I spent last week with a group that runs unattended observatories. They want a robotic German equatorial telescope mount on its own pier, driven by computer all night with nobody on site. Expect 120 a year.

**Load.** An imaging telescope with cameras, 109 kg, its centre of mass 357 mm above the underside of its dovetail bar. The bar is fixed: 75 mm across the base, 60 degree flanks 10 mm high, M8 holes every 40 mm in two rows 48 mm apart.

**Site.** A precast footing with four M16 sockets on a 260 mm square. Unheated domes, -20 to +35 °C, with dew but no rain. Latitudes 20 to 55 degrees north, plus 2 degrees of azimuth trim each way. No part of the mount may sweep further than 1.2 m from the polar axis. Once the footing is in, two people carry in the whole mount: 50 kg at most per lift, and 20 kg for any one counterweight.

**Motion.** Slews at 4 degrees a second on both axes. Position steps below 0.25 arcsec. Periodic error below 10 arcsec peak to peak before correction. It must follow a star two hours past the meridian. They swap cameras, so 5 kg more, 0.8 m behind the declination axis, must not need rebalancing. They balance the telescope by feel, by hand.

**Safety and supply.** It must stay put when power fails, and one press by a person beside it must stop both axes. They have 48 V, 221 W for the mount, and a separate 12 V supply for instruments. Three 12 V outlets and a network point must travel with the telescope, with no cable hanging from it to the floor.

**Cost.** Works cost of 9,000 dollars.

**Who makes it.** We are a small precision engineering firm with a machine shop, a fitting bench and an electronics bench. Foundries, moulders, forges, sheet-metal shops, extruders, gear cutters, printing bureaus, spring makers, platers and bearing dealers are all within reach.

---

## What 109 kg asks of two axes

With the telescope balanced, inertia matters little. Telescope and weights come to about 110 kg m² round the polar (RA) axis. Reaching 4 deg/s in 4 s takes 110 × 0.0175 = 2 N m.

The camera swap sets the torque:

- Declination (Dec): 5 × 9.81 × 0.8 = 39 N m.
- RA: the camera can stand √(0.674² + 0.8²) = 1.05 m from the axis. At 20 degrees latitude that gives 5 × 9.81 × 1.05 × cos 20° = 48 N m.

The 0.674 m is the telescope's distance from the polar axis: 317 mm to the bar's underside plus 357 mm.

## Keeping the load over the pier

About 245 kg hangs on the polar axis: 109 of telescope, 118 of weights and shaft, some 18 of Dec unit. At 20 degrees its centre lies 336 mm north of the altitude pivot. I put the pivot 160 mm south of the pier's centre, so the load stands 176 mm north of centre at 20 degrees and 27 mm south of it at 55.

Two pocketed cheeks carry the polar housing on pivot bolts. A jack screw sets the altitude and four knobs clamp it. The jack's lever is 150 mm at 20 degrees, so it carries 245 × 9.81 × 0.336 / 0.150 = 5.4 kN. Its 19 mm thread has a 2.54 mm pitch and locks itself.

The slots reach from 14 to 62 degrees. Below about 24 degrees the load stands beyond the turntable's edge, so two disc-sprung screws of 470 N each hold the south edge down while azimuth is set.

## The main choices

| Choice | Taken | Alternative | Why it loses |
|---|---|---|---|
| Axis drive | Belt and worm | Direct-drive motors | They need brakes to hold without power, and large motors with fine ring encoders strain the 9,000 dollars |
| | | Strain-wave gear | Its error is typically tens of arcsec |
| Worm mesh | Sprung, lifts out | Fixed worm with clutch | It needs a running gap, and a clutch that slips loses position |
| Weight shaft | 470 mm plus 320 mm extension | 470 mm alone | It needs weights of 23 kg |
| Polar housing | Hollow extrusion | Milled block | 34 kg of metal to start from |

## Balancing inside 1.2 m

The telescope needs 109 × 0.674 = 73 kg m on the other side. Six 17.9 kg weights fill the 470 mm shaft and give only 107 × 0.51 = 55 kg m. With the extension they reach 107 × 0.83 = 89 kg m. The tip then sweeps 1.07 m.

With all six at the far end, the shaft's root carries 635 N m. The undercut behind its M40 thread is 36.6 mm across, which gives 132 MPa. That is below the roughly 205 MPa yield of 303 stainless, but the undercut's sharp corner, the tightening and fatigue are still to be worked out, and the corner needs a radius.

## A drive meant to hold without power

Wheel radius divides both tooth force and tooth error. At the RA wheel's 144 mm pitch radius, 10 arcsec is 7 µm, and 48 N m is 333 N on the teeth. The wheels have module 1, with 288 teeth on RA and 239 on Dec. They are throated, so the teeth wrap the worm.

A 12:48 belt precedes each worm. With an 8,192-count encoder, one count is 0.14 arcsec on RA and 0.17 on Dec. At 4 deg/s the RA motor turns at 768 rpm. The worm's lead angle of 3.6 degrees holds a resting axis without a brake while tooth friction exceeds tan 3.6° × cos 14.5° = 0.06.

| | RA | Dec |
|---|---|---|
| Needed for the camera swap | 48 N m | 39 N m |
| Rated, 480 N on the teeth | 69 N m | 57 N m |
| At the 1.9 A limit, efficiency taken as 0.42 | 85 N m | 71 N m |

The rating needs 69 / (1,152 × 0.42) = 0.14 N m from a motor good for 0.19.

## Meshing without a gap, and letting go

Each worm runs in a block on a preloaded hinge. Two springs press it in with 140 N, while 480 N on the teeth pushes it out with 480 × tan 14.5° = 124 N. At the current limit this rises to 154 N. The worm then backs off until a stop screw, set 0.05 mm clear, catches it.

For balancing, a pulled and turned cam lifts the worm 2.6 mm, against 2 mm of tooth engagement. A disc spring loads the worm's angular-contact bearings with 610 N. The peak tooth force of 594 N rests on the assumed efficiency, so this margin isn't shown: once the efficiency is measured, the current limit may have to fall or the spring be stiffened.

## Bearings and hollow shafts

Each axis has a preloaded four-point bearing, 177.8 × 203.2 mm, beside its wheel and a small bearing at the tail. Dec is the harder case. The telescope stands 420 mm beyond a main bearing that is 157 mm from the tail, so the tail carries 1,069 × 420 / 157 = 2.9 kN. A 6909 is rated at about 10 kN static.

The tail bearings' outer rings are meant to slide against wave washers, so that length changes do not load the main bearings. But the aluminium seats close their 0.01 mm of play some 12 K below assembly temperature, and need more play or steel liners.

The shafts are hollow, 55 mm on RA and 40 mm on Dec. The instrument leads run up through both and only twist. They end in a socket box under the saddle.

## Materials and processes at 120 a year

Casting patterns and moulds would be spread over few pieces, so most parts are cut from stock.

| Pieces | Material | Process | What it asks of the shape |
|---|---|---|---|
| Pier | S235 steel | Laser-cut plates, sawn tube, welded, powder coated | Threads masked |
| Base, turntable, cheeks, gear cases, saddle | 6061-T6 | Milled from plate | Pockets with cutter radii |
| Polar housing | 6061-T6 | Extruded, milled | One constant section |
| Hubs, shafts, Dec tube, socket cap | 6061-T6 | Turned | Seats cut together |
| Worm wheels | 6061-T6 | Turned, hobbed by radial infeed | Throated rim |
| Worms | Brass C360 | Turned | Thread and journals in one chucking |
| Worm blocks and feet, drive covers | 6061-T6 | Milled | Bores open to the tool |
| Lids, bearing rings | 6061-T6 | Laser-cut | Flat |
| Weights and shaft | 303 stainless | Turned | No coating to scrape off |

Bearings, servos, belts, disc springs, standard fasteners, the warning plate and the footing are bought.

## Board, leads and the stop button

One two-axis board lies in a tray under the polar housing. The hand paddle has a latching stop button in a normally closed loop. Opening the loop holds both motor bridges in reset, whatever the software does, and so does a broken core or a pulled plug.

## Building it and getting back in

1. Weld and set the pier, then fit the base and wedge.
2. Hang the housing. Fit the RA case, spindle, wheel and rear cap.
3. Build both worm drives on the bench and dowel the RA one to its case. Set springs and stop through holes in the case wall.
4. Add the cradle, Dec tube, Dec case with its own drive, and saddle.
5. On site, bolt both axes locked, RA with the weight shaft hanging down, before weights or telescope go on. Unbolt them only when both are on, and bolt them again before either comes off.

With weights on and no telescope, RA is out of balance by about 73 × 9.81 × cos 20° = 670 N m, and by about as much with the telescope on and no weights; unbolted, either can swing down on someone. It must never be driven so. With the weight shaft down, the load hangs straight below the axis or stands straight above it, so the bolt has little to hold. An engraved plate on the RA drive cover, on the same side as the locking hole and 12 cm from it, gives the rule.

Four screws and the release knob free a drive cover. Service loops let the board tray come out with its motor leads plugged in.

## Check against the brief

| Target | Verdict |
|---|---|
| 109 kg on the given bar | The Dec tail bearing holds, as worked above; the weight shaft's undercut isn't shown yet; the rest of the load path and the stiffness to be tested |
| Footing, four M16 on 260 mm | Met |
| 20 to 55 degrees; ±2 degrees azimuth | Met: 14 to 62; ±2.5 |
| Sweep 1.2 m | Met: 1.07 m |
| 50 kg lifts | Pier 40 kg, met; head estimated at 44 kg, to be weighed |
| 20 kg a weight | Met: 17.9 kg |
| 4 deg/s | To be tested under load |
| Steps below 0.25 arcsec | One encoder count is 0.17 at worst; steps at the telescope to be tested |
| Periodic error 10 arcsec | To be tested |
| Two hours past the meridian | The axis turns three; clearance of the telescope to be tested |
| 5 kg camera swap | Met on both axes |
| Balance by hand | Worms lift clear, so both axes swing; the feel against bearing drag to be tested |
| Holds without power | Missed: expected at rest, as the drive's efficiency is taken as below a half, but not safe at full slew; greased teeth under vibration and a failure at full slew to be tested |
| One-press stop | Missed: one button cuts both motors, but not safely at full slew; the braked stop from full slew to be tested |
| 48 V, 221 W | Met: two bridges at 1.9 A take at most 182 W, electronics about 13 W |
| 12 V and network, no hanging cable | Met: three 12 V sockets and a network socket ride on the saddle, fed through both shafts; the leads' life under ±170 degrees of twist to be tested |
| -20 to +35 °C, dew | Open: the bearing seats must change before a test; the board has no coating against dew in the model yet |
| 9,000 dollars | Not costed; served by worms instead of direct drive, one drive design for both axes, and the extrusion |

Weak spots still open:

- Near the end of RA travel the telescope's back can meet the pier. Only the controller's limits prevent it; a limit that works without the controller must be added.
- At -20 °C the aluminium hub shrinks about 0.05 mm clear of the main bearing's inner ring, which is then held only by its end clamping, while the case squeezes the outer ring by about 0.04 mm. Both seats need new fits or steel liners, with the bearing's preload worked out hot and cold.
- The paddle must stay plugged in; the buyer is to be asked whether that suits unattended nights.

Must change before release, as the model that follows doesn't have the remedy yet:

- There is no clutch, so losing power, or pressing stop, at full slew may put an estimated 0.07 × √(110 × 5,000,000) = 1.6 kN on teeth rated for 480 N, with the drive's stiffness guessed at 5 N per µm, which is past their yield and could let the axis break loose. Both axes must first be braked to rest, on stored charge if the supply has failed, and the motors then cut whatever the software does. The braking time, the charge that it takes and a circuit that brakes even when the controller has failed are still to be worked out.

design.py (build123d, millimetres) builds the pieces and their assembly, and ends with product, the parts list, where each made piece names the folder of its shop programs. Its other words: bodies: what moves as one, the first standing still; joins: how the copies of a body hold; joints: a tree, each at 0 in the pose drawn; stops: copies that meet at the end of a range; loops: pins that close a linkage; couples: gears, screws, belts and cables; followers: pushed along until they touch; springs: their two ends; cables: drawn only; order: each copy with the way it comes from, and how far; show: about six seconds of the product at work; stands: false if it is held, hung or bolted down; mounted: what a wall, door or bench holds; yearly: how many are made in a year; spec: the ratings, loads, sizes and flows of such a product; drives: what moves each axis; tools: tool points with their payload. Part 1 of 4:

FILE: design.py
"""Robotic German equatorial telescope mount on its pier, parked on the pole."""
from collections import namedtuple
from functools import cache
from math import acos, atan, atan2, cos, degrees, hypot, pi, radians, sin, sqrt, tan

from build123d import *


# ---------------------------------------------------------------- fits and fasteners
RUN, SLIP, PIN_GRIP, SEAT = 0.04, 0.05, 0.02, 0.01  # on diameter: running play, pilot play, grip of a dowel, grip of a bearing
DOWEL_SLOT = 1  # the second dowel of a pair stands in a slot, so much longer than wide; its width has running play and is held to +-0.02
LEAD_IN, SHIM = 0.5, 0.5  # shims are picked in steps at assembly
PITCH = {3: 0.5, 4: 0.7, 5: 0.8, 6: 1, 8: 1.25, 10: 1.5, 12: 1.75, 16: 2, 20: 2.5, 30: 2, 40: 2}  # the last two are fine threads
CLEARANCE = {3: 3.4, 4: 4.5, 5: 5.5, 6: 6.6, 8: 9, 10: 11, 16: 18}
CAP_HEAD = {3: 5.5, 4: 7, 5: 8.5, 6: 10, 8: 13, 10: 16, 12: 18}  # ISO 4762
HEAD_ROOM = {3: 6.5, 4: 8, 5: 9.5, 6: 11, 8: 14, 10: 17}
KEY = {3: 2.5, 4: 3, 5: 4, 6: 5, 8: 6, 10: 8, 12: 10}
SMALL_KEY = {3: 2, 4: 2.5, 5: 3, 6: 4, 8: 5, 10: 6, 12: 8}
SUNK_HEAD = 2.24  # ISO 10642, in diameters
WASHERS = {6: (6.4, 12, 1.6), 8: (8.4, 16, 1.6)}  # ISO 7089
DISC_BORE, DISC_D, DISC_T, DISC_FREE = 10.2, 20, 0.8, 1.35  # disc spring DIN 2093 B 20: 470 N when squeezed by 0.25, 610 N by 0.35
SEAM_W, SEAM_DEPTH = 0.8, 0.4

# ---------------------------------------------------------------- footing and pier
FOOTING_R, FOOTING_H, FOOTING_TURN = 288, 208, -7
STUD, STUD_SQUARE, STUD_TOP, STUD_L = 16, 260, 294, 150
NUT_H, BIG_WASHER_D, BIG_WASHER_T = 14.8, 50, 3
FOOT_W, FOOT_T, FOOT_CORNER, FOOT_Z = 320, 15, 28, 253
PIER_D, PIER_WALL, PIER_L = 300, 6, 548
PIER_TOP_T = 12
PIER_Z = FOOT_Z + FOOT_T
CONDUIT_D, GROMMET_HOLE, CONDUIT_Z, CONDUIT_TURN = 32, 36, 755, -7

# ---------------------------------------------------------------- base and wedge
BASE_W, BASE_T, BASE_CORNER, BASE_SQUARE = 330, 17, 35, 276
BASE_Z = PIER_Z + PIER_L + PIER_TOP_T
TABLE_D, TABLE_T, TABLE_CLAMP_R, AZIMUTH = 320, 12, 146, 2.5
TABLE_Z = BASE_Z + BASE_T
DECK_Z = TABLE_Z + TABLE_T
CENTRE_PIN_D, CENTRE_PIN_L = 20, 24
# Two sprung screws of 470 N each keep the turntable's south edge down while its clamp screws are eased; at the lowest latitude the loaded head lifts there with 200 N
HOLD_R, HOLD_ANGLE, HOLD_SQUEEZE = 143, 14, 0.25
PUSH_X, PUSH_Z, PUSH_BLOCK_W, PUSH_GAP, PUSH_SCREWS_Y = 183, 863, 100, 44, 36
TANG_W, TANG_T, TANG_FROM, TANG_TO, TANG_SCREWS = 20, 12, 96, 194, (106, 148)
LEVEL_AT, LEVEL_D, LEVEL_SINK = (118, 52), 18, 3
PIVOT_X, PIVOT_Z = 160, 978
LATITUDE, LOWEST, HIGHEST = 37, 14, 62
CHEEK_T, CHEEK_R, CHEEK_BOSS, RIB_H, RIB_W = 16, 255, 26, 8, 22
CHEEK_FOOT = DECK_Z - PIVOT_Z
CHEEK_TOE, CHEEK_HEEL = -274, -52
SLOT_RADII, SLOT_W = (118, 232), 10.4
RIBS = ((175, 0, 44), (77, -15, 45))  # radius, height of the arc's centre, angle of its tip
FOOT_SCREWS = (-262, -175, -77)
BRACE_XS, BRACE_SCREWS, BRACE_H, BRACE_T = (-197, -96), (11, 48), 60, 12
PIVOT_D, PIVOT_HEAD, PIVOT_THREAD, PIVOT_THREAD_L, PIVOT_PLAY = 16, 30, 10, 16, 0.25
PIVOT_HEAD_H, PIVOT_KEY, PIVOT_KEY_DEPTH = 9, 8, 6
KNOB_WASHER_T = 2
Knob = namedtuple("Knob", "d height hub neck thread stud")
BIG_KNOB, SMALL_KNOB = Knob(46, 24, 22, 10, 10, 55), Knob(34, 20, 18, 9, 8, 70)

# altitude jack
JACK_FOOT, JACK_HEAD = (-240, -100), (30, 147)  # lower bar from the pivot; upper bar in the polar housing
BAR_D, BAR_FLAT, BAR_PIN_D, BAR_PIN_L, JACK_PIN_D = 35, 13, 20, 10, 12
JACK_THREAD, JACK_SCREW_L, SLEEVE_D, SLEEVE_L, SLEEVE_HEX, SLEEVE_HEX_L, SLEEVE_THREAD_L = 19.05, 146, 28, 159, 32, 22, 30
JACK_PITCH = 2.54  # 3/4-10 UNC
LOWER_BUSH_D, UPPER_BUSH_D, UPPER_BUSH_L = 23, 39, 15
SPIGOT_D, SPIGOT_L, SPIGOT_GROOVE, THRUST_D, THRUST_T, COLLAR_T = 20, 17, 11, 35, 4, 4
THRUST_Z = BAR_FLAT + COLLAR_T

# ---------------------------------------------------------------- polar housing: x up, z to the pole, origin on the pivot
RISE, HOUSING_R, HOUSING_WALL, HOUSING_SIDE = 118, 94, 4, 13
HOUSING_REAR, HOUSING_FRONT, HOUSING_BELLY, HOUSING_SEAM = -20, 266, -20, 256
CHEEK_Y = HOUSING_R + 0.1
PIVOT_SHANK = PIVOT_PLAY + CHEEK_T + CHEEK_Y - HOUSING_R + HOUSING_SIDE
PORT_R, PORT_ANGLES, PORT_LOW, DOWEL_LOW, SIDE_Y = 86, (45, 90), 16, 36, 87
CAP_T, CAP_BOSS_D, CAP_BOSS_H, CAP_DOWEL_DEPTH = 16, 92, 14, 8
PANEL_X, PANEL_L, PANEL_W, PANEL_T, PANEL_SCREWS, CONDUIT_X = 100, 136, 120, 12, (112, 96), 92
TRAY_REAR, TRAY_FRONT, TRAY_W, TRAY_H, TRAY_WALL, TRAY_SCREWS = -24, 90, 184, 42, 3, (14, 62)
BOARD_L, BOARD_W, BOARD_T, BOARD_LIFT = 106, 150, 1.6, 6
BOARD_HOLES = [(x, y) for x in (-70, 0, 70) for y in (20, 100)]
BOARD_X = HOUSING_BELLY - TRAY_H + TRAY_WALL + BOARD_LIFT
BOARD_GAP = 0.5
BOARD_Z = TRAY_REAR + TRAY_WALL + BOARD_GAP
# rear sockets: place across the board, window's width and height, its centre above the board
SOCKETS = {"power": (59, 13, 17, 7.5), "paddle": (20, 15, 14, 7), "lamps": (-2, 14, 6, 3), "usb": (-22, 13, 8, 1.6), "ethernet": (-50, 18, 16, 7)}
SOCKET_PEGS = {"power": (0, 6.6, 3), "ethernet": (11.43, 10.94, 3.25), "paddle": (10.16, 7.91, 3.25)}  # span, distance from the rear edge, hole
SWITCH_AT, SWITCH_HOLE, SWITCH_DEPTH, SWITCH_PLUG = (40, 19), 20, 22, (49, 27)
ANTENNA_AT, ANTENNA_THREAD, ANTENNA_PITCH, RADIO_AT = (-72, 22), 6.35, 0.706, (-58, 58)  # RP-SMA, 1/4-36 UNS
BOARD_PLUGS = {"motor": (44, 97), "encoder": (20, 80), "home": (20, 89), "lamp": (66, 74)}  # Dec side; the RA side mirrors it
LAMP_Y, LAMP_Z = 40, 55
LEAD_HOLE_D, LEAD_GRIP, RA_LEAD, CAP_LEAD = 20, 18, (RISE + 90, -42, 215), (42, 71)  # ways for the harness
TIE_X, TIE_Z, TIE_LIFT = 42, 72, 8.5
LOOP_X, LOOP_RADII = 15, {"motor": 26, "encoder": 22, "home": 28}  # service loops between the board's plugs and the ties
PADDLE_Y = 96

# ---------------------------------------------------------------- both axes: z along the axis from the gear case's back, x to the worm
MODULE, PRESSURE_ANGLE, BACKLASH, WORM_D = 1, 14.5, 0.04, 16
TOOTH_FACE = 9  # the throated teeth wrap 68 degrees of the worm; wheel_d holds in their middle
# lock: radius and angle of the locking bolt's hole; stops: angles of the hard stops; pockets: sectors in which the floor is thinned
Gearing = namedtuple("Gearing", "teeth wheel_d case_r body_r lock stops pockets")
WHEEL_SCREW_R = 80.5
RA = Gearing(288, 290, 155, HOUSING_R, (126, 80), (146, -146), ((98, 120), (153, 207), (240, 308)))
DEC = Gearing(239, 241, 145, 60, (WHEEL_SCREW_R, 90), (180,), ((52, 308),))
CASE_FLOOR, CASE_WALL, CASE_H, CASE_BORE, CASE_SEAM, LID_T = 8, 3, 61.5, 84, 51, 1.5
BOX_W, BOX_TOP, BOX_CROWN, BOX_BEVEL, BOX_WAIST = 200, 67.5, 110, 25, -24
COVER_L, COVER_END, COVER_SEAM, STANDOFF_L = 112, 4, 56, 100
WARNING_W, WARNING_T = 46, 1  # fits the flat of the RA cover's side, between its seam and the case
LID_ANGLES, LID_INSET, LID_END_SCREWS = (62, 110, 157), 4.25, 40
COVER_SCREWS = [(x, s * y) for x, y in ((54, 62), (-16, 90)) for s in (1, -1)]
PLUG_Z, PLUG_HOLE, ADJUSTER_HOLE = -119, 26, 13
# bearings, hub
MAIN_BORE, MAIN_D, MAIN_W, MAIN_Z = 177.8, 203.2, 12.7, 12  # 7 x 8 inch thin-section bearing
MAIN_TOP = MAIN_Z + MAIN_W
LEDGE_D, RING_D, RING_BORE, RING_T, RING_SCREW_R = 222, 224, 196, 4, 106.5
RING_NIP, WHEEL_NIP = 0.15, 0.05  # the bearing is up to 0.13 under width: the ring's nip covers that, the wheel's is set by a shim
# a tail bearing's sizes; the bore of the shoulder behind it; the shaft's diameter and bore; its nut's diameter
Tail = namedtuple("Tail", "bore split d w shoulder shaft_d shaft_bore nut_d")
RA_TAIL, DEC_TAIL = Tail(60, 68, 78, 10, 69, 63, 55, 67), Tail(45, 55, 68, 12, 59, 50, 40, 53)  # 6812 and 6909
WAVE_ROOM, WAVE_T, WAVE_SQUEEZE = 3, 0.6, 0.2  # the outer ring slides, pressed by a wave washer
SHAFT_SEAT, SHAFT_NUT_T, SHAFT_PITCH, SHAFT_MOUTH = 61, 8, 1, 0.7
SHAFT_FLANGE_D, SHAFT_FLANGE_T, SHAFT_SPIGOT_L, SHAFT_SCREW_R = 88, 8, 8, 38.5
HUB_D, HUB_PLATE, HUB_TOP, HUB_PILOT, HUB_FLANGE_D = 130, 48, 68, 2, 184
HUB_BOLTS = [(x, y) for x in (48, -48) for y in (22, -22)]
HUB_DOWEL = (0, 46)
OUTPUT_Z, HUB_RECESS = HUB_TOP - HUB_PILOT, HUB_D + 4 * SLIP
WHEEL_Z, WHEEL_FACE, WEB_TOP, WHEEL_RELIEF = 36, 12, 34, 2.5
VANE_X, VANE_T, WHEEL_DOWEL = -28, 2.5, (WHEEL_SCREW_R, 0)
STOP_R, STOP_D, STOP_TOP, TRACK_W, TRACK_END = 66, 12, 18, 16, 11  # the hub's track ends on the stops just past each range
LOCK_THREAD = 8
RA_TAIL_Z = HOUSING_REAR + CAP_BOSS_H - HOUSING_FRONT

# ---------------------------------------------------------------- worm drive: origin in the worm, x outward, y along it
BLOCK_W, BLOCK_GAP, BLOCK_LUG, BLOCK_NOSE, BLOCK_BACK, BLOCK_ROOF, BLOCK_REAR = 120, 96, 14.5, 13.5, 19, 11.5, -22
TAIL_WIDTH, TAIL_END, HINGE_Z, HINGE_W, HINGE_BOSS, HINGE_BORE = 40, -66.5, -36, 70, 28, 17
HINGE_THREAD, HINGE_PITCH, HINGE_NOSE, HINGE_NOSE_L, HINGE_SCREW_L, HINGE_KEY, HINGE_KEY_DEPTH = 12, 1, 10.5, 3, 23, 5, 4
BLOCK_SCREWS = ((13.5, -16.5), (-9, -16.5), (13.5, 9.5))
WORM_BEARING = (8, 22, 7)  # 708, angular contact; the hinge has the same pair
# a disc spring, set by a screw in the cap, preloads the worm's bearings with 610 N: more than the tooth force at the current limit, and 25 N more or less over 30 K
WORM_CAP_T, PRELOAD_ROOM, PRELOAD_SQUEEZE, PRELOAD_COLLAR, PRELOAD_COLLAR_T, PRELOAD_SCREW_L = 12, 3.5, 0.35, 14, 1.5, 18
WORM_THREAD_TURNS, WORM_NECK, WORM_END, SHAFT_FLAT, FLAT_L = 11, 13, 82, 3.5, 18
# two springs of 9 N/mm, squeezed by 7, press the worm in with 140 N; the rated tooth force pushes it out with 124 N
TOOTH_FORCE, ADJUSTER_Z, PLUNGER_Y, PLUNGER_THREAD, PLUNGER_L = 480, 4, 22, 12, 10
Spring = namedtuple("Spring", "d wire coils free fitted")
PLUNGER_SPRING, SPRING_SEAT = Spring(10, 1.5, 8, 28, 21), 14
SPRING_END = SPRING_SEAT + PLUNGER_SPRING.fitted
CAM_R, CAM_THROW, CAM_PLAY, CAM_W, CAM_SHAFT_D, CAM_PAST = 12, 1, 0.25, 6, 10, 10  # released, the cam stands 10 degrees past its top
CAM_PULL, CAM_FLAT, CAM_FLAT_L, CAM_STOP_GAP, CAM_STOP_HOLE, CAM_TIP = 6, 3, 11, 0.05, 14, ADJUSTER_Z - 1.25
CAM_X = BLOCK_BACK + CAM_PLAY + CAM_R - CAM_THROW
FOOT_UNDER, FOOT_OVER, FOOT_FRONT, FOOT_REAR, FOOT_SPAN, FOOT_NECK, EAR_T, EAR_W = 23, 42, 17, -54, 102, 68, 12, 24
FLANGE_T, FLANGE_X, FOOT_BOLT_YS, FOOT_DOWEL_Y = 8, 54, (12, 31), 44
GATE_PIN_D, GATE_PIN_L, GATE_PIN_Z = 3, 16, FOOT_REAR + CAM_PULL + 2
PLATE_T, MOTOR_X, BELT_CENTRES, BELT_W = 5, -18, 99, 9  # HTD 3M belt, 291 long
MOTOR_Z = -sqrt(BELT_CENTRES**2 - MOTOR_X**2)
NEMA_W, NEMA_HOLES, NEMA_PILOT, NEMA_FLANGE, NEMA_SHAFT, MOTOR_L, MOTOR_SOCKETS = 57, 47.14, 38.1, 6, 6.35, 74, 8  # NEMA 23
BELT_PITCH, WORM_PULLEY, MOTOR_PULLEY, PULLEY_HUB_D, PULLEY_HUB_L, PULLEY_SCREW_Z = 3, 48, 12, 16, 7, 4
PULLEY_Y, MOTOR_FLAT = WORM_END - FLAT_L, NEMA_SHAFT / 2 - 0.5
BRACKET_T, BRACKET_SCREWS, SENSOR_SCREWS = 2, (33, 14), 9
COVER_BACK = -WHEEL_Z - COVER_L
CAM_DISC_Z = FOOT_REAR - CAM_W
RELEASE_SPRING = Spring(13.2, 1.2, 23, 98, CAM_DISC_Z - COVER_BACK - COVER_END)

# ---------------------------------------------------------------- Dec unit: origin where the axes cross, z to the saddle, x to the pole
CRADLE_L, CRADLE_W, CRADLE_H, CRADLE_REACH, CABLE_BORE = 220, 116, 46, 69, 50
TUBE_D, TUBE_BORE, TUBE_END_BORE, TUBE_BOTTOM, DEC_CASE_Z, TUBE_PILOT = 2 * DEC.body_r, 95, 98, -218, 236, 2
TUBE_SCREW_R, TUBE_SEAT, ACCESS_D, TUBE_LEAD = 54, 47, 18, (58, -28, DEC_CASE_Z - 70)
CRADLE_DOWEL_X, MOUTH_GRIP = 40, 27
# The Dec shaft ends above the crossing of the axes, so the leads rise into it along its axis and only twist; the drive's leads pass its bearing in a notch
CARRIER_D, CARRIER_Z, CARRIER_LEDGE, NOTCH_DEPTH, NOTCH_ANGLES = 97, 84, 4, 12, (-68, -42)
CARRIER_H = CARRIER_LEDGE + WAVE_ROOM + DEC_TAIL.w
HATCH_L, HATCH_ANGLE, HATCH_T, HATCH_CORNER, HATCH_SCREWS, HATCH_WINDOW = 78, 47, 1.5, 10, 33, (38, 52)
SOCKET_T, SOCKET_D, SOCKET_L, SOCKET_SPIGOT, SOCKET_THREAD = 22, 88, 50, 8, 40
DEC_TAIL_Z = CARRIER_Z + CARRIER_H - DEC_CASE_Z
SOCKET_FLOOR, SOCKET_HOLLOW = -5, 86
BAR_DIA, BAR_L, EXTENSION_L, EXTENSION_THREAD, SAFETY_THREAD, UNDERCUT = 47.6, 470, 320, 30, 20, 4
BAR_TOP, TOMMY_Z, TOMMY_D = TUBE_BOTTOM - SOCKET_L, -28, 8
WEIGHT_D, WEIGHT_T, WEIGHT_BORE, WEIGHT_POCKET, FINGER_ROOM, PLUNGER_TOP = 203, 76, 48, 78, 66, 49
PLUNGER_HEAD, PLUNGER_NOSE, PLUNGER_STEP, PLUNGER_TRAVEL = 8.3, 7, 32, 0.6
WEIGHT_TOPS, WEIGHT_TURN = (-317, -431, -535, -631, -727, -857), -55
SADDLE_REAR, SADDLE_FRONT, SADDLE_W, SADDLE_T = -256, 334, 210, 25
DOVETAIL_W, DOVETAIL_ANGLE, DOVETAIL_Z = 75, 60, 15  # wide (Losmandy D) dovetail
DOVETAIL_LEAN = (SADDLE_T - DOVETAIL_Z) / tan(radians(DOVETAIL_ANGLE))
JAW_L, JAW_Z, JAW_BACK, JAW_TRAVEL, JAW_KNOBS, JAW_STUD = 300, 10, -88, 7, (-120, -40, 40, 120), 40
JAW_SCREWS = [(s * x, -64) for x in (50, 90, 130) for s in (1, -1)]
JAW_KNOB_Z = (JAW_Z + SADDLE_T + 1) / 2
BAR_BOLTS, BAR_BOLT_SINK, BAR_HOLE_PITCH = [(x, y) for x in (-185, 255) for y in (24, -24)], 6.5, 40
GRID_XS, GRID_YS = range(-200, 311, 30), (-90, -60, 60, 90)
POD_L, POD_W, POD_H, POD_WALL, POD_SOCKETS, POD_EARS = 40, 190, 31, 4, (-60, -20, 20, 60), 27
POD_SCREWS = [(SADDLE_REAR + POD_L / 2, y) for y in (87, -87)]
CHANNEL_W, CHANNEL_Z, CORD_CLAMP_X, CORD_CLAMP_H = 20, 6, -76, 8  # the instrument leads' way under the telescope's bar
INSTRUMENT_LEADS = ((-5.5, 6), (5.5, 5))  # 12 V and Ethernet: place across the channel, diameter
NETWORK_DEPTH = 26  # of the network socket, behind its flange
SCOPE_Z, REFRACTOR_Z = 372, 856


def polar(r, angle, centre=(0, 0)):
    return centre[0] + r * cos(radians(angle)), centre[1] + r * sin(radians(angle))


def circle_of(r, count, start=0):
    return [polar(r, start + 360 * k / count) for k in range(count)]


def corners(w, h=None, centre=(0, 0)):
    return [(centre[0] + i * w / 2, centre[1] + j * (h or w) / 2) for i in (1, -1) for j in (1, -1)]


def mirrored(spots):
    return [(x, s * y) for x, y in spots for s in (1, -1)]


def pressed(d):
    """The size of a turned piece that is pressed into a hole of d."""
    return d + min(round(0.003 * d, 2), 0.09)


def worm_x(axis):
    return axis.wheel_d / 2 - MODULE + WORM_D / 2


def throat(dz):
    """How far the teeth's roots and tips rise, dz beside the wheel's middle."""
    return HOB_R - sqrt(HOB_R**2 - dz**2)


LEAD = pi * MODULE
LEAD_ANGLE = degrees(atan(MODULE / WORM_D))
HOB_R = WORM_D / 2 + 1.25 * MODULE
HOLD_DOWNS = mirrored([polar(HOLD_R, HOLD_ANGLE)])
HOUSING_SCREWS = mirrored([polar(PORT_R, a, (RISE, 0)) for a in PORT_ANGLES] + [(PORT_LOW, SIDE_Y)])
HOUSING_DOWELS = mirrored([(DOWEL_LOW, SIDE_Y)])
CASE_DOWELS = [(x - RISE, y) for x, y in HOUSING_DOWELS]
RING_SCREWS, WHEEL_SCREWS, SHAFT_SCREWS = circle_of(RING_SCREW_R, 16, 11.25), circle_of(WHEEL_SCREW_R, 12, 15), circle_of(SHAFT_SCREW_R, 8, 22.5)
FOOT_BOLTS, FOOT_DOWELS = mirrored([(FLANGE_X, y) for y in FOOT_BOLT_YS]), mirrored([(FLANGE_X, FOOT_DOWEL_Y)])

# ---------------------------------------------------------------- features
X, Y, Z = Vector(1, 0, 0), Vector(0, 1, 0), Vector(0, 0, 1)
ON_TOP = (Align.CENTER, Align.CENTER, Align.MIN)
BELOW = (Align.CENTER, Align.CENTER, Align.MAX)


def facing(spots, out):
    """A place at each point, with z along out."""
    return [Plane(origin=p, z_dir=out).location for p in spots]


def level(spots, z):
    return [(x, y, z) for x, y in spots]


def drill(spots, out, d, depth):
    with Locations(*facing(spots, out)):
        Cylinder(d / 2, depth, align=BELOW, mode=Mode.SUBTRACT)


def peg(spots, out, d, length):
    with Locations(*facing(spots, out)):
        Cylinder(d / 2, length, align=ON_TOP)


def tap(spots, out, d, depth):
    """A blind thread, with its core drilled three pitches deeper."""
    drill(spots, out, d, depth)
    drill(spots, out, core(d), depth + 3 * PITCH[d])


def core(d):
    return round((d - PITCH[d]) * 20 + 0.01) / 20


def bevel(spots, out, d, size=LEAD_IN):
    with Locations(*facing(spots, out)):
        Cone(d / 2, d / 2 + size, size, align=BELOW, mode=Mode.SUBTRACT)


def countersink(spots, out, d, depth):
    drill(spots, out, CLEARANCE[d], depth)
    bevel(spots, out, CLEARANCE[d], (SUNK_HEAD * d - CLEARANCE[d]) / 2)


def counterbore(spots, out, d, depth, sink):
    drill(spots, out, CLEARANCE[d], depth)
    drill(spots, out, HEAD_ROOM[d], sink)


def dowel_holes(pair, z, d, depth):
    """From z up, for two dowels in a row along y: a reamed hole locates the piece, and a slot that points at it keeps it from turning."""
    drill(level(pair[:1], z), -Z, d, depth)
    bolt_slots(pair[1:], DOWEL_SLOT, d + RUN, z, depth, 90)


def outline(points, plane=Plane.XY):
    """A polygon; a third number rounds that corner."""
    with BuildSketch() as sketch:
        with BuildLine():
            Polyline(*[p[:2] for p in points], close=True)
        make_face()
        for p in points:
            if len(p) > 2:
                fillet(sketch.vertices().sort_by_distance((p[0], p[1], 0))[0], p[2])
    return plane * sketch.sketch


def pad(x0, x1, y0, y1, r=0, plane=Plane.XY):
    with BuildSketch() as sketch:
        with Locations(((x0 + x1) / 2, (y0 + y1) / 2)):
            RectangleRounded(abs(x1 - x0), abs(y1 - y0), r) if r else Rectangle(abs(x1 - x0), abs(y1 - y0))
    return plane * sketch.sketch


def block(x0, x1, y0, y1, z0, z1, r=0, mode=Mode.ADD):
    """A box with its upright edges rounded."""
    extrude(pad(x0, x1, y0, y1, r, Plane.XY.offset(z0)), z1 - z0, dir=Z, mode=mode)


def half_section(points):
    """Half of a turned piece as (diameter, z); a third number chamfers that corner."""
    flat = [Vector(p[0] / 2, p[1]) for p in points]
    cut = []
    for k, p in enumerate(points):
        ways = (flat[k - 1] - flat[k], flat[(k + 1) % len(flat)] - flat[k])
        cut += [flat[k] + w.normalized() * p[2] for w in ways] if len(p) > 2 else [flat[k]]
    return outline([(p.X, p.Y) for p in cut], Plane.XZ)


def turn(points, mode=Mode.ADD):
    revolve(half_section(points), Axis.Z, mode=mode)


def seam(sketch, z):
    """A joint line round an outline; the two parts that meet there are made as one."""
    with BuildSketch(Plane.XY.offset(z - SEAM_W / 2)) as line:
        add(offset(sketch, 1, mode=Mode.PRIVATE))
        add(offset(sketch, -SEAM_DEPTH, mode=Mode.PRIVATE), mode=Mode.SUBTRACT)
    extrude(line.sketch, SEAM_W, dir=Z, mode=Mode.SUBTRACT)


def corner_angles(sketch):
    """Each corner of the sketch that is being built, with the angle that the face fills there."""
    face = sketch.faces()[0]
    return [(v, 10 * sum(face.is_inside(Vector(v) + Vector(polar(0.2, a))) for a in range(1, 360, 10))) for v in sketch.vertices()]


def round_hollows(sketch, r):
    fillet([v for v, angle in corner_angles(sketch) if angle > 195], r)


def round_points(sketch, r):
    fillet([v for v, angle in corner_angles(sketch) if angle < 165], r)


# ---------------------------------------------------------------- pier
def make_pier_foot():
    with BuildPart() as plate:
        with BuildSketch():
            RectangleRounded(FOOT_W, FOOT_W, FOOT_CORNER)
            Circle(110, mode=Mode.SUBTRACT)  # drain and cable way
        extrude(amount=FOOT_T)
        drill(level(corners(STUD_SQUARE), FOOT_T), Z, CLEARANCE[STUD] + 2, FOOT_T)
    return plate.part


def make_pier_tube():
    with BuildPart() as tube:
        with BuildSketch():
            Circle(PIER_D / 2)
            Circle(PIER_D / 2 - PIER_WALL, mode=Mode.SUBTRACT)
        extrude(amount=PIER_L)
        drill([(PIER_D / 2, 0, CONDUIT_Z - PIER_Z)], X, GROMMET_HOLE, 2 * PIER_WALL)
    return tube.part


def make_pier_top():
    with BuildPart() as plate:
        with BuildSketch():
            RectangleRounded(BASE_W, BASE_W, BASE_CORNER)
            Circle(60, mode=Mode.SUBTRACT)
        extrude(amount=PIER_TOP_T)
        drill(level(corners(BASE_SQUARE), PIER_TOP_T), Z, BIG_KNOB.thread, PIER_TOP_T)
    return plate.part


# ---------------------------------------------------------------- base and wedge
def make_base_plate():
    with BuildPart() as plate:
        block(-BASE_W / 2, BASE_W / 2, -BASE_W / 2, BASE_W / 2, 0, BASE_T, BASE_CORNER)
        chamfer(plate.edges().group_by(Axis.Z)[-1], 1)
        near, far, cut = 10, 144, 96  # four pockets in the underside; the south pair ends short of the hold-down screws
        for way_x, end in ((-1, far), (1, far - 18)):
            pocket = [(near + 18, near), (end, near), (end, cut + far - end), (cut, far), (near, far), (near, near + 18)]
            for way_y in (1, -1):
                extrude(outline([(way_x * x, way_y * y, 9) for x, y in pocket]), BASE_T - 3.5, dir=Z, mode=Mode.SUBTRACT)
        drill(level(corners(BASE_SQUARE), BASE_T), Z, CLEARANCE[BIG_KNOB.thread], BASE_T)
        drill(level(mirrored([(0, TABLE_CLAMP_R)]) + HOLD_DOWNS, BASE_T), Z, 10, BASE_T)
        drill([(0, 0, BASE_T)], Z, CENTRE_PIN_D, CENTRE_PIN_L - TABLE_T + 1)
        tap(level([*mirrored([(BASE_W / 2, PUSH_SCREWS_Y)]), (BASE_W / 2, PADDLE_Y)], BASE_T / 2), X, 6, 14)
    return plate.part


def make_centre_pin():
    """Azimuth pivot."""
    step = CENTRE_PIN_L - TABLE_T + 1
    tight, free = pressed(CENTRE_PIN_D), CENTRE_PIN_D - RUN
    with BuildPart() as pin:
        turn([(0, 0), (tight, 0, 0.8), (tight, step - 0.5), (free, step), (free, CENTRE_PIN_L, 0.8), (0, CENTRE_PIN_L)])
    return pin.part


def arc_slot(r, first, last, width, centre=(0, 0)):
    with BuildSketch() as slot:
        with BuildLine():
            arc = CenterArc(centre, r, first, last - first, mode=Mode.PRIVATE)
        SlotArc(arc, width)
    return slot.sketch


def cheek_screws():
    return mirrored([(PIVOT_X + x, CHEEK_Y + CHEEK_T / 2) for x in FOOT_SCREWS])


def make_turntable():
    with BuildPart() as table:
        turn([(CENTRE_PIN_D, 0, LEAD_IN), (TABLE_D, 0), (TABLE_D, TABLE_T, 1.5), (CENTRE_PIN_D, TABLE_T)])
        with BuildSketch():  # pocket between the cheeks
            add(pad(-130, TANG_FROM, -88, 88, 32))
            Circle(25, mode=Mode.SUBTRACT)
        extrude(amount=TABLE_T - 3.5, mode=Mode.SUBTRACT)
        swing = AZIMUTH - degrees((SLOT_W - 10) / 2 / TABLE_CLAMP_R)
        for side in (90, 270):
            extrude(arc_slot(TABLE_CLAMP_R, side - swing, side + swing, SLOT_W), TABLE_T, dir=Z, mode=Mode.SUBTRACT)
        for side in (HOLD_ANGLE, -HOLD_ANGLE):
            extrude(arc_slot(HOLD_R, side - AZIMUTH, side + AZIMUTH, CLEARANCE[10]), TABLE_T, dir=Z, mode=Mode.SUBTRACT)
        countersink(level(cheek_screws(), 0), -Z, 8, TABLE_T)
        drill([(x, 0, TABLE_T) for x in TANG_SCREWS], Z, 6, TABLE_T)
        drill([(*LEVEL_AT, TABLE_T)], Z, LEVEL_D, LEVEL_SINK)
    return table.part


def make_azimuth_tang():
    with BuildPart() as tang:
        block(TANG_FROM, TANG_TO, -TANG_W / 2, TANG_W / 2, 0, TANG_T, 3)
        drill([(x, 0, TANG_T) for x in TANG_SCREWS], Z, CLEARANCE[6], TANG_T)
    return tang.part


def make_azimuth_block():
    """Stands on the base's south edge; its two ears carry the push screws."""
    depth, top, half, gap = 32, PUSH_Z - BASE_Z + 13, PUSH_BLOCK_W / 2, PUSH_GAP / 2
    with BuildPart() as fork:
        extrude(outline([(-half, 0, 3), (half, 0, 3), (half, top, 5), (gap, top, 2), (gap, BASE_T + 4, 5), (-gap, BASE_T + 4, 5), (-gap, top, 2), (-half, top, 5)], Plane.YZ), depth, dir=X)
        counterbore(level(mirrored([(depth, PUSH_SCREWS_Y)]), BASE_T / 2), X, 6, depth, 14)
        drill([(PUSH_X - BASE_W / 2, half, PUSH_Z - BASE_Z)], Y, SMALL_KNOB.thread, 2 * half)
    return fork.part


def make_west_cheek():
    """Origin on the altitude pivot, x south, y up; the inner face lies on z = 0."""
    brow, nape, chin = 172, 29, -65
    apex = nape + degrees(acos(CHEEK_BOSS / CHEEK_R))
    with BuildPart() as cheek:
        with BuildSketch() as plate:
            with BuildLine():
                Polyline(polar(CHEEK_BOSS, chin), (-40, -47), (CHEEK_HEEL, -80), (CHEEK_HEEL, CHEEK_FOOT), (CHEEK_TOE, CHEEK_FOOT), polar(CHEEK_R, brow))
                CenterArc((0, 0), CHEEK_R, apex, brow - apex)
                Line(polar(CHEEK_R, apex), polar(CHEEK_BOSS, nape))
                CenterArc((0, 0), CHEEK_BOSS, chin, nape - chin)
            make_face()
            for corner, r in ((polar(CHEEK_R, apex), 18), ((-40, -47), 20), ((CHEEK_HEEL, -80), 40)):
                fillet(plate.vertices().sort_by_distance((*corner, 0))[0], r)
        extrude(amount=CHEEK_T)
        chamfer(cheek.edges().group_by(Axis.Z)[-1].filter_by(lambda e: e.center().Y > CHEEK_FOOT + 1), 2)
        with BuildSketch(Plane.XY.offset(CHEEK_T)):
            for r, height, tip in RIBS:
                add(arc_slot(r, 180 - tip, 180, RIB_W, (0, height)))
                add(pad(-r - RIB_W / 2, -r + RIB_W / 2, CHEEK_FOOT, height))
        extrude(amount=RIB_H)
        chamfer(cheek.edges().group_by(Axis.Z)[-1].filter_by(lambda e: e.center().Y > CHEEK_FOOT + 1), 2)
        for r in SLOT_RADII:
            short = degrees((SLOT_W - BIG_KNOB.thread) / 2 / r)
            extrude(arc_slot(r, 180 - HIGHEST + short, 180 - LOWEST - short, SLOT_W), CHEEK_T, dir=Z, mode=Mode.SUBTRACT)
        with BuildSketch():  # pockets in the inner face
            add(arc_slot(sum(SLOT_RADII) / 2, 180 - 52, 180 + 1, 88))
            add(pad(-186, -107, -92, 0, 12))
            add(pad(-252, -208, -76, 30, 12))
            add(arc_slot(70, 180 - 38, 180 + 10, 68))
        extrude(amount=CHEEK_T - 4, mode=Mode.SUBTRACT)
        drill([(0, 0, 0)], -Z, PIVOT_D, CHEEK_T)
        drill([(*JACK_FOOT, 0)], -Z, LOWER_BUSH_D, BAR_PIN_L + 1)
        counterbore([(x, CHEEK_FOOT + h, CHEEK_T) for x in BRACE_XS for h in BRACE_SCREWS], Z, 6, CHEEK_T, 6)
        tap([(x, CHEEK_FOOT, CHEEK_T / 2) for x in FOOT_SCREWS], -Y, 8, 20)
    return cheek.part


def make_east_cheek():
    with BuildPart() as cheek:
        add(make_west_cheek())
        mirror(about=Plane.XY, mode=Mode.REPLACE)
    return cheek.part


def make_brace():
    """Ties the cheeks; the notch passes the jack."""
    notch, floor = 30, 20
    with BuildPart() as brace:
        extrude(outline([(-CHEEK_Y, 0), (CHEEK_Y, 0), (CHEEK_Y, BRACE_H), (notch + 36, BRACE_H, 8), (notch, floor, 10), (-notch, floor, 10), (-notch - 36, BRACE_H, 8), (-CHEEK_Y, BRACE_H)]), BRACE_T / 2, both=True)
        for side in (1, -1):
            tap([(side * CHEEK_Y, h, 0) for h in BRACE_SCREWS], X * side, 6, 12)
    return brace.part


def make_pivot_bolt():
    """Its shank bears in cheek and housing; washer and nut tighten on its shoulder, inside."""
    shank, end, head = -PIVOT_SHANK, -PIVOT_SHANK - PIVOT_THREAD_L, PIVOT_HEAD_H
    with BuildPart() as bolt:
        turn([(0, head), (PIVOT_HEAD - 8, head, 1), (PIVOT_HEAD - 8, 3), (PIVOT_HEAD, 3, 0.8), (PIVOT_HEAD, 0), (PIVOT_D - RUN, 0), (PIVOT_D - RUN, shank, LEAD_IN), (7.8, shank), (7.8, shank - 2),
              (PIVOT_THREAD, shank - 2), (PIVOT_THREAD, end, 1), (0, end)])
        with BuildSketch(Plane.XY.offset(head)):
            RegularPolygon(PIVOT_KEY / 2, 6, major_radius=False)
        extrude(amount=-PIVOT_KEY_DEPTH, mode=Mode.SUBTRACT)
        drill([(0, 0, head)], Z, PIVOT_KEY + 0.1, PIVOT_KEY_DEPTH + 1.5)  # the broach's pilot and chip room
    return bolt.part


def star_knob(knob):
    """Five lobes; its stud is locked into the thread and shows in the crown."""
    with BuildPart() as star:
        Cylinder(knob.hub / 2, knob.neck, align=ON_TOP)
        with BuildSketch(Plane.XY.offset(knob.neck)) as lobes:
            Circle(knob.d / 2)
            with PolarLocations(knob.d * 0.55, 5):
                Circle(knob.d * 0.22, mode=Mode.SUBTRACT)
            fillet(lobes.vertices(), 2.5)
        extrude(amount=knob.height - knob.neck)
        drill([(0, 0, knob.height)], Z, knob.thread, knob.height)
    return star.part


def make_star_knob():
    return star_knob(BIG_KNOB)


def make_small_knob():
    return star_knob(SMALL_KNOB)


# ---------------------------------------------------------------- altitude jack
def make_lower_bar():
    half, pin = CHEEK_Y - 0.2, BAR_PIN_D - RUN
    side = [(BAR_D, half, 1), (pin, half), (pin, half + BAR_PIN_L, 0.8), (0, half + BAR_PIN_L)]
    with BuildPart() as bar:
        turn([(p[0], -p[1], *p[2:]) for p in side[::-1]] + side)
        block(BAR_FLAT, BAR_D, -BAR_D, BAR_D, -20, 20, mode=Mode.SUBTRACT)
        drill([(BAR_FLAT, 0, 0)], X, JACK_PIN_D, 18)  # blind, so that the stretched side stays whole
    return bar.part


def make_upper_bar():
    half, d = HOUSING_R - 0.5, BAR_D - RUN
    with BuildPart() as bar:
        turn([(0, -half), (d, -half, 1), (d, half, 1), (0, half)])
        block(-BAR_FLAT, -BAR_D, -BAR_D, BAR_D, -20, 20, mode=Mode.SUBTRACT)
        tap([(-BAR_FLAT, 0, 0)], -X, JACK_PIN_D, 20)
    return bar.part


def make_jack_spigot():
    """Pressed into the lower bar; its collar backs the thrust bearing, and the sleeve turns on it, kept by a set screw in the groove."""
    d, pin, under = SPIGOT_D - RUN, pressed(JACK_PIN_D), -COLLAR_T
    with BuildPart() as spigot:
        turn([(0, under - 16), (pin, under - 16, 0.8), (pin, under), (THRUST_D, under), (THRUST_D, 0), (d, 0), (d, SPIGOT_GROOVE - 3), (16, SPIGOT_GROOVE - 3), (16, SPIGOT_GROOVE + 3),
              (d, SPIGOT_GROOVE + 3), (d, SPIGOT_L, 0.8), (0, SPIGOT_L)])
    return spigot.part


def make_jack_sleeve():
    """The jack's nut, turned with a 32 mm wrench."""
    with BuildPart() as sleeve:
        with BuildSketch():
            RegularPolygon(SLEEVE_HEX / 2, 6, major_radius=False)
        extrude(amount=SLEEVE_HEX_L)
        turn([(0, SLEEVE_HEX_L), (SLEEVE_D, SLEEVE_HEX_L), (SLEEVE_D, SLEEVE_L, 1), (0, SLEEVE_L)])
        drill([(0, 0, 0)], -Z, JACK_THREAD, SLEEVE_L)
        drill([(0, 0, 0)], -Z, SPIGOT_D, SLEEVE_L - SLEEVE_THREAD_L)
        drill([(0, SLEEVE_HEX / 2, SPIGOT_GROOVE - THRUST_T)], Y, 5, SLEEVE_HEX / 2)
    return sleeve.part


def make_jack_screw():
    """Its stud is locked into the upper bar, so it rises without turning."""
    with BuildPart() as screw:
        turn([(0, 16), (JACK_PIN_D, 16, 1.2), (JACK_PIN_D, 3), (9.6, 3), (9.6, 0), (JACK_THREAD, 0, 1.6), (JACK_THREAD, -JACK_SCREW_L, 1.6), (0, -JACK_SCREW_L)])
    return screw.part


# ---------------------------------------------------------------- polar housing
def housing_outline():
    with BuildSketch() as back:
        with Locations((RISE, 0)):
            Circle(HOUSING_R)
        add(pad(HOUSING_BELLY, RISE, -HOUSING_R, HOUSING_R))
        fillet(back.vertices().group_by(Axis.X)[0], 2)
    return back.sketch


def housing_room():
    """The hollow, with thick low sides for the pivots and a bead for each of the four upper end screws."""
    wide, narrow, floor = HOUSING_R - HOUSING_WALL, HOUSING_R - HOUSING_SIDE, HOUSING_BELLY + HOUSING_WALL
    with BuildSketch() as room:
        with Locations((RISE, 0)):
            Circle(wide)
        add(pad(floor - 50, RISE, -HOUSING_R, HOUSING_R), mode=Mode.SUBTRACT)
        half = [(RISE, wide), (72, wide), (52, narrow), (floor, narrow)]
        add(outline(half + [(x, -y) for x, y in half[::-1]]))
        with Locations(*HOUSING_SCREWS[:4]):
            Circle(6.5, mode=Mode.SUBTRACT)
        round_points(room, 7)
    return room.sketch


def make_polar_housing():
    with BuildPart() as housing:
        with BuildSketch(Plane.XY.offset(HOUSING_REAR)):
            add(housing_outline())
            add(housing_room(), mode=Mode.SUBTRACT)
        extrude(amount=HOUSING_FRONT - HOUSING_REAR)
        seam(housing_outline(), HOUSING_SEAM)
        for z, out in ((HOUSING_REAR, -Z), (HOUSING_FRONT, Z)):
            tap(level(HOUSING_SCREWS, z), out, 5, 12)
            drill(level(HOUSING_DOWELS, z), out, 5 - PIN_GRIP, 8)
        for side in (1, -1):
            y = side * HOUSING_R
            drill([(0, y, 0)], Y * side, PIVOT_D, HOUSING_SIDE + 1)
            drill([(0, y, r) for r in SLOT_RADII], Y * side, BIG_KNOB.thread, HOUSING_SIDE + 1)
            drill([(JACK_HEAD[0], y, JACK_HEAD[1])], Y * side, UPPER_BUSH_D, HOUSING_SIDE + 1)
        belly = Plane.YZ.offset(HOUSING_BELLY)  # ways for the harness and the jack
        extrude(pad(-70, 70, HOUSING_REAR + 12, TRAY_FRONT - 10, 10, belly), HOUSING_WALL, dir=X, mode=Mode.SUBTRACT)
        extrude(pad(-18, 18, 102, 188, 10, belly), HOUSING_WALL, dir=X, mode=Mode.SUBTRACT)
        tap([(HOUSING_BELLY, y * (SIDE_Y - 1), z) for y in (1, -1) for z in TRAY_SCREWS], -X, 4, 10)
        drill([RA_LEAD], X, LEAD_HOLE_D, LEAD_GRIP)
    return housing.part

def make_rear_cap():
    """Closes the housing and carries the tail bearing."""
    back, boss = HOUSING_REAR - CAP_T, HOUSING_REAR + CAP_BOSS_H
    with BuildPart() as cap:
        extrude(Plane.XY.offset(back) * housing_outline(), CAP_T, dir=Z)
        chamfer(cap.edges().group_by(Axis.Z)[0], 1.5)
        extrude(Plane.XY.offset(back + 6) * housing_room(), CAP_T, dir=Z, mode=Mode.SUBTRACT)
        with Locations((RISE, 0, back)):
            Cylinder(CAP_BOSS_D / 2, boss - back, align=ON_TOP)
        drill([(RISE, 0, boss)], Z, RA_TAIL.shoulder, boss - back)
        drill([(RISE, 0, boss)], Z, RA_TAIL.d + SEAT, RA_TAIL.w + WAVE_ROOM)
        bevel([(RISE, 0, boss)], Z, RA_TAIL.d + SEAT)
        bevel([(RISE, 0, back)], -Z, RA_TAIL.shoulder, 4)  # the leads bend round this edge
        block(*CAP_LEAD, -18, 18, back, back + 6, 7, Mode.SUBTRACT)
        counterbore(level(HOUSING_SCREWS, back), -Z, 5, CAP_T, 5)
        dowel_holes(HOUSING_DOWELS, HOUSING_REAR - CAP_DOWEL_DEPTH, 5, CAP_DOWEL_DEPTH)
        drill(level(corners(*PANEL_SCREWS, (PANEL_X, 0)), back), -Z, 4, 6)
    return cap.part


def make_rear_panel():
    """Covers the shaft's tail; the harness turns into the shaft under it."""
    x0, x1, half = PANEL_X - PANEL_L / 2, PANEL_X + PANEL_L / 2, PANEL_W / 2
    with BuildPart() as panel:
        block(x0, x1, -half, half, -PANEL_T, 0, 18)
        chamfer(panel.edges().group_by(Axis.Z)[0], 2)
        block(x0 + 5, x1 - 5, -41, 41, 3 - PANEL_T, 0, 16, Mode.SUBTRACT)
        drill([(CONDUIT_X, 0, -PANEL_T)], -Z, GROMMET_HOLE, 3)
        counterbore(level(corners(*PANEL_SCREWS, (PANEL_X, 0)), -PANEL_T), -Z, 4, PANEL_T, PANEL_T - 6)
    return panel.part


def make_board_tray():
    """Hangs under the housing. Origin at the board's rear edge, y toward the pole, z up."""
    floor, rim = -BOARD_LIFT, HOUSING_BELLY - BOARD_X
    rear, front, half = TRAY_REAR - BOARD_Z, TRAY_FRONT - BOARD_Z, TRAY_W / 2
    posts = [(s * (SIDE_Y - 1), z - BOARD_Z) for s in (1, -1) for z in TRAY_SCREWS]
    with BuildPart() as tray:
        block(-half, half, rear, front, rim - TRAY_H, rim, 6)
        with BuildSketch() as room:
            add(pad(TRAY_WALL - half, half - TRAY_WALL, rear + TRAY_WALL, front - TRAY_WALL))
            with Locations(*posts):
                Circle(6, mode=Mode.SUBTRACT)
            round_points(room, 6.5)
        extrude(amount=TRAY_H, mode=Mode.SUBTRACT)
        with BuildSketch() as well:
            add(pad(-BOARD_W / 2 - 4.5, BOARD_W / 2 + 4.5, rear + TRAY_WALL, BOARD_HOLES[1][1] - 4))
            for s in (1, -1):  # bays under the motor plugs' pins
                x, y = BOARD_PLUGS["motor"]
                add(pad(s * (x - 13), s * (x + 13), y - 13, y + 7))
            for x, y in BOARD_HOLES[::4]:
                add(pad(x * 0.95, x * 1.3, y - 3.5, y + 3.5, 3.4), mode=Mode.SUBTRACT)
            round_points(well, 6.3)
            with Locations(BOARD_HOLES[2]):
                Circle(3.5, mode=Mode.SUBTRACT)
        extrude(amount=floor, mode=Mode.SUBTRACT)
        drill(level(BOARD_HOLES, 0), Z, 3, BOARD_LIFT + TRAY_WALL)
        counterbore(level(posts, rim - TRAY_H), -Z, 4, TRAY_H, 20)
        drill([(s * LAMP_Y, LAMP_Z, floor) for s in (1, -1)], Z, 5.1, TRAY_WALL)
        for x, w, h, lift in SOCKETS.values():
            extrude(pad(x - w / 2, x + w / 2, BOARD_T + lift - h / 2, BOARD_T + lift + h / 2, 2.5, Plane.XZ.offset(-rear)), TRAY_WALL, dir=Y, mode=Mode.SUBTRACT)
        for (x, z), d in ((SWITCH_AT, SWITCH_HOLE + 0.2), (ANTENNA_AT, 6.5)):
            drill([(x, rear, z)], -Y, d, TRAY_WALL)
    return tray.part


def make_controller_board():
    """Two-axis servo controller."""
    with BuildPart() as board:
        block(-BOARD_W / 2, BOARD_W / 2, 0, BOARD_L, 0, BOARD_T, 3)
        drill(level(BOARD_HOLES, BOARD_T), Z, 3.2, BOARD_T)
        for name, (span, y, d) in SOCKET_PEGS.items():
            drill([(SOCKETS[name][0] + dx, y, BOARD_T) for dx in sorted({span / 2, -span / 2})], Z, d, BOARD_T)
    return board.part


# ---------------------------------------------------------------- gear cases and covers
def box_corners(axis, inset=0):
    """The drive box's top, from one side round to the other; on RA its corners pass 10 under the Dec case."""
    top, half, r, lean = worm_x(axis) + BOX_TOP, BOX_W / 2 - inset, 12 - inset, atan(2 * BOX_BEVEL / (BOX_W - BOX_CROWN))
    side, crown = top - BOX_BEVEL - inset * tan(pi / 4 - lean / 2), BOX_CROWN / 2 - inset * tan(lean / 2)
    return [(side, -half, r), (top - inset, -crown, r), (top - inset, crown, r), (side, half, r)]


def case_outline(axis, inset=0):
    half = BOX_W / 2 - inset
    with BuildSketch() as case:
        Circle(axis.case_r - inset)
        add(outline([(0, -half), *box_corners(axis, inset), (0, half)]))
        round_hollows(case, 12 + inset)
    return case.sketch


def lid_screws(axis):
    return mirrored([polar(axis.case_r - LID_INSET, a) for a in LID_ANGLES] + [(worm_x(axis) + BOX_TOP - LID_INSET, LID_END_SCREWS)])


def adjusters(x):
    """The lines of both plungers and of the stop screw between them, in the drive's frame."""
    return [(x, y, ADJUSTER_Z) for y in (PLUNGER_Y, 0, -PLUNGER_Y)]


def gear_case(axis):
    """A shallow pan with the main bearing's seat, the hard stops and a window for the worm drive."""
    x, ledge, seat = worm_x(axis), MAIN_TOP - RING_NIP, MAIN_D + SLIP
    near, far = LEDGE_D / 2 + 3, axis.case_r - 9
    with BuildPart() as case:
        extrude(case_outline(axis), CASE_H, dir=Z)
        with BuildSketch(Plane.XY.offset(ledge)) as room:
            add(case_outline(axis, CASE_WALL))
            with Locations(*lid_screws(axis)):
                Circle(LID_INSET, mode=Mode.SUBTRACT)
            round_points(room, 8.5)
        extrude(amount=CASE_H, mode=Mode.SUBTRACT)
        with BuildSketch(Plane.XY.offset(CASE_FLOOR)) as moat:
            add(room.sketch_local)
            Circle(LEDGE_D / 2, mode=Mode.SUBTRACT)
            if axis is RA:  # a rib carries the locking bolt up to the wheel
                add(pad(0, axis.case_r, -9, 9, 0, Plane.XY.rotated((0, 0, axis.lock[1]))), mode=Mode.SUBTRACT)
                round_points(moat, 8.5)
        extrude(amount=CASE_H, mode=Mode.SUBTRACT)
        turn([(0, CASE_FLOOR), (RING_BORE, CASE_FLOOR), (RING_BORE, MAIN_Z), (seat, MAIN_Z), (seat, ledge), (0, ledge)], Mode.SUBTRACT)
        bevel([(0, 0, ledge)], Z, seat)
        for start, end in axis.pockets:
            extrude(Plane.XY.offset(CASE_WALL) * arc_slot((near + far) / 2, start, end, far - near), CASE_FLOOR, dir=Z, mode=Mode.SUBTRACT)
        peg(level([polar(STOP_R, a) for a in axis.stops], 0), Z, STOP_D, STOP_TOP)
        if axis is RA:
            peg([(*polar(*axis.lock), 0)], Z, 2 * LOCK_THREAD, WHEEL_Z - WHEEL_FACE / 2 - 1)
        drill([(0, 0, 0)], -Z, CASE_BORE, CASE_FLOOR)
        window = [(x - 15.5, -84, 7), (x + 46, -84, 7), (x + 46, 84, 7), (x - 29, 84, 7), (x - 29, 57, 6.5), (x - 15.5, 57, 2)]
        extrude(outline(window), CASE_FLOOR, dir=Z, mode=Mode.SUBTRACT)
        tap(level(lid_screws(axis), CASE_H), Z, 3, 7)
        tap(level(RING_SCREWS, ledge), Z, 4, 10)
        drill([(x + dx, y, 0) for dx, y in FOOT_BOLTS], -Z, 6, CASE_FLOOR)
        drill([(x + dx, y, 0) for dx, y in FOOT_DOWELS], -Z, 6 - PIN_GRIP, CASE_FLOOR)
        drill([(x + dx, y, WHEEL_Z + z) for dx, y, z in adjusters(BOX_TOP)], X, ADJUSTER_HOLE, CASE_WALL)
        drill([(x + dx, y, 0) for dx, y in COVER_SCREWS], -Z, 5, CASE_FLOOR)
        drill([(*polar(*axis.lock), 0)], -Z, LOCK_THREAD, WHEEL_Z)
    return case.part


def make_ra_case():
    with BuildPart() as case:
        add(gear_case(RA))
        countersink([(x - RISE, y, CASE_FLOOR) for x, y in HOUSING_SCREWS], Z, 5, CASE_FLOOR)
        dowel_holes(CASE_DOWELS, 0, 5, CASE_FLOOR)
    return case.part


def make_dec_case():
    with BuildPart() as case:
        add(gear_case(DEC))
        seam(case_outline(DEC), CASE_SEAM)
        drill([(0, 0, 0)], -Z, TUBE_D + 4 * SLIP, TUBE_PILOT)
        countersink(level(circle_of(TUBE_SCREW_R, 8, 22.5), CASE_FLOOR), Z, 5, CASE_FLOOR)
        drill([(TUBE_SCREW_R, 0, 0)], -Z, 5, CASE_FLOOR)
    return case.part


def case_lid(axis):
    """Half a lid, which slides out sideways under the next link."""
    with BuildPart() as lid:
        extrude(case_outline(axis), LID_T, dir=Z)
        split(bisect_by=Plane.ZX.offset(0.15))
        drill([(0, 0, LID_T)], Z, HUB_D + 1.5, LID_T)
        drill(level(lid_screws(axis), LID_T), Z, CLEARANCE[3], LID_T)
    return lid.part


def make_ra_lid():
    return case_lid(RA)


def make_dec_lid():
    return case_lid(DEC)


def cover_section(axis, inset=0):
    half, waist = BOX_W / 2 - inset, worm_x(axis) + BOX_WAIST + inset * 0.35
    hem = half - 0.79 * (waist - 30)
    return outline([(30, -hem), (waist, -half, 16 - inset), *[(x, y, max(r, 10.5)) for x, y, r in box_corners(axis, inset)], (waist, half, 16 - inset), (30, hem)])


def drive_cover(axis):
    """Hides motor, belt and worm block, and is screwed to four standoffs. Its skirts slant in to the housing, which it straddles."""
    x = worm_x(axis)
    with BuildPart() as cover:
        extrude(cover_section(axis), COVER_L, dir=-Z)
        seam(cover_section(axis), -COVER_SEAM)
        extrude(cover_section(axis, CASE_WALL), STANDOFF_L, dir=-Z, mode=Mode.SUBTRACT)
        extrude(outline([(30, -30), (x - 24, -80, 11), (x + 44, -80, 11), (x + 44, 80, 11), (x - 24, 80, 11), (30, 30)]), COVER_L - COVER_END, dir=-Z, mode=Mode.SUBTRACT)
        drill([(0, 0, 0)], Z, 2 * axis.body_r + 1, COVER_L)
        drill([(x + dx, y, -COVER_L) for dx, y in COVER_SCREWS], -Z, CLEARANCE[5], COVER_L - STANDOFF_L)
        drill([(x + CAM_X, 0, -COVER_L)], -Z, 8.2, COVER_END)
        drill([(x + BOX_TOP, 0, PLUG_Z + WHEEL_Z)], X, PLUG_HOLE, CASE_WALL)
    return cover.part


def make_ra_cover():
    return drive_cover(RA)


def make_dec_cover():
    return drive_cover(DEC)


# ---------------------------------------------------------------- spindles
def make_bearing_ring():
    with BuildPart() as ring:
        turn([(RING_BORE, 0), (RING_D, 0), (RING_D, RING_T), (RING_BORE, RING_T)])
        countersink(level(RING_SCREWS, RING_T), Z, 4, RING_T)
    return ring.part


def make_bearing_shim():
    """Lies under the main bearing's inner ring, and lifts it until the wheel clamps it."""
    with BuildPart() as shim:
        turn([(MAIN_BORE + 0.7, 0), (HUB_FLANGE_D, 0), (HUB_FLANGE_D, SHIM), (MAIN_BORE + 0.7, SHIM)])
    return shim.part


def make_hub():
    """Runs in the main bearing, pilots the wheel and carries the next link."""
    bottom, journal, boss, hollow = CASE_FLOOR + 1, MAIN_BORE + 2.5 * SEAT, HUB_D - SLIP, 121
    flange, land = MAIN_Z - SHIM, MAIN_TOP - WHEEL_NIP
    with BuildPart() as hub:
        turn([(hollow, bottom), (HUB_FLANGE_D, bottom, LEAD_IN), (HUB_FLANGE_D, flange), (journal, flange), (journal, land, 0.8), (boss, land), (boss, HUB_TOP, LEAD_IN),
              (SHAFT_SEAT, HUB_TOP, 1), (SHAFT_SEAT, HUB_PLATE, 0.6), (hollow, HUB_PLATE)])
        extrude(arc_slot(STOP_R, TRACK_END, 360 - TRACK_END, TRACK_W), STOP_TOP + 1, dir=Z, mode=Mode.SUBTRACT)
        drill(level(HUB_BOLTS, HUB_TOP), Z, 10, HUB_TOP - HUB_PLATE)
        drill(level(SHAFT_SCREWS, HUB_TOP), Z, 6, HUB_TOP - HUB_PLATE)
        drill([(*HUB_DOWEL, HUB_TOP)], Z, 8 - PIN_GRIP, 11)
        drill(level(WHEEL_SCREWS, land), Z, 5, land)
        drill([(*WHEEL_DOWEL, land)], Z, 5 - PIN_GRIP, land)
        drill([(*polar(*DEC.lock), land)], Z, LOCK_THREAD + 0.2, land)
    return hub.part


def axis_shaft(tail, z):
    """A tube, piloted in the hub and screwed to it by its flange; the tail bearing lies under z. Both mouths are chamfered for the leads."""
    spigot, journal, thread = SHAFT_SEAT - RUN, tail.bore + SEAT, z - tail.w + 1
    end, under, top = z - tail.w - SHAFT_NUT_T - 1, HUB_PLATE - SHAFT_FLANGE_T, HUB_PLATE + SHAFT_SPIGOT_L
    with BuildPart() as shaft:
        turn([(tail.shaft_bore, end, SHAFT_MOUTH), (tail.bore, end, 0.7), (tail.bore, thread - 2), (tail.bore - 1.3, thread - 2), (tail.bore - 1.3, thread), (journal, thread), (journal, z),
              (tail.shaft_d, z), (tail.shaft_d, under, 1), (SHAFT_FLANGE_D, under), (SHAFT_FLANGE_D, HUB_PLATE), (spigot, HUB_PLATE), (spigot, top, LEAD_IN), (tail.shaft_bore, top, SHAFT_MOUTH)])
        drill(level(SHAFT_SCREWS, HUB_PLATE), Z, CLEARANCE[6], SHAFT_FLANGE_T)
    return shaft.part


def make_ra_shaft():
    return axis_shaft(RA_TAIL, RA_TAIL_Z)


def make_dec_shaft():
    return axis_shaft(DEC_TAIL, DEC_TAIL_Z)


def shaft_nut(tail):
    with BuildPart() as nut:
        turn([(tail.bore, 0), (tail.nut_d, 0, LEAD_IN), (tail.nut_d, SHAFT_NUT_T), (tail.bore, SHAFT_NUT_T)])
        drill(level(circle_of(tail.nut_d / 2, 4), 0), -Z, 4, SHAFT_NUT_T / 2)  # for a pin spanner
    return nut.part


def make_ra_shaft_nut():
    return shaft_nut(RA_TAIL)


def make_dec_shaft_nut():
    return shaft_nut(DEC_TAIL)


def make_tail_carrier():
    """Bonded into the Dec tube, on a shoulder. The drive's leads and their plugs pass through its notch."""
    d, seat = CARRIER_D - SLIP, DEC_TAIL.d + SEAT
    with BuildPart() as carrier:
        turn([(DEC_TAIL.shoulder, 0, LEAD_IN), (d, 0, 0.3), (d, CARRIER_H, LEAD_IN), (seat, CARRIER_H, LEAD_IN), (seat, CARRIER_LEDGE), (DEC_TAIL.shoulder, CARRIER_LEDGE)])
        extrude(arc_slot(CARRIER_D / 2, *NOTCH_ANGLES, 2 * NOTCH_DEPTH), CARRIER_H, dir=Z, mode=Mode.SUBTRACT)
    return carrier.part
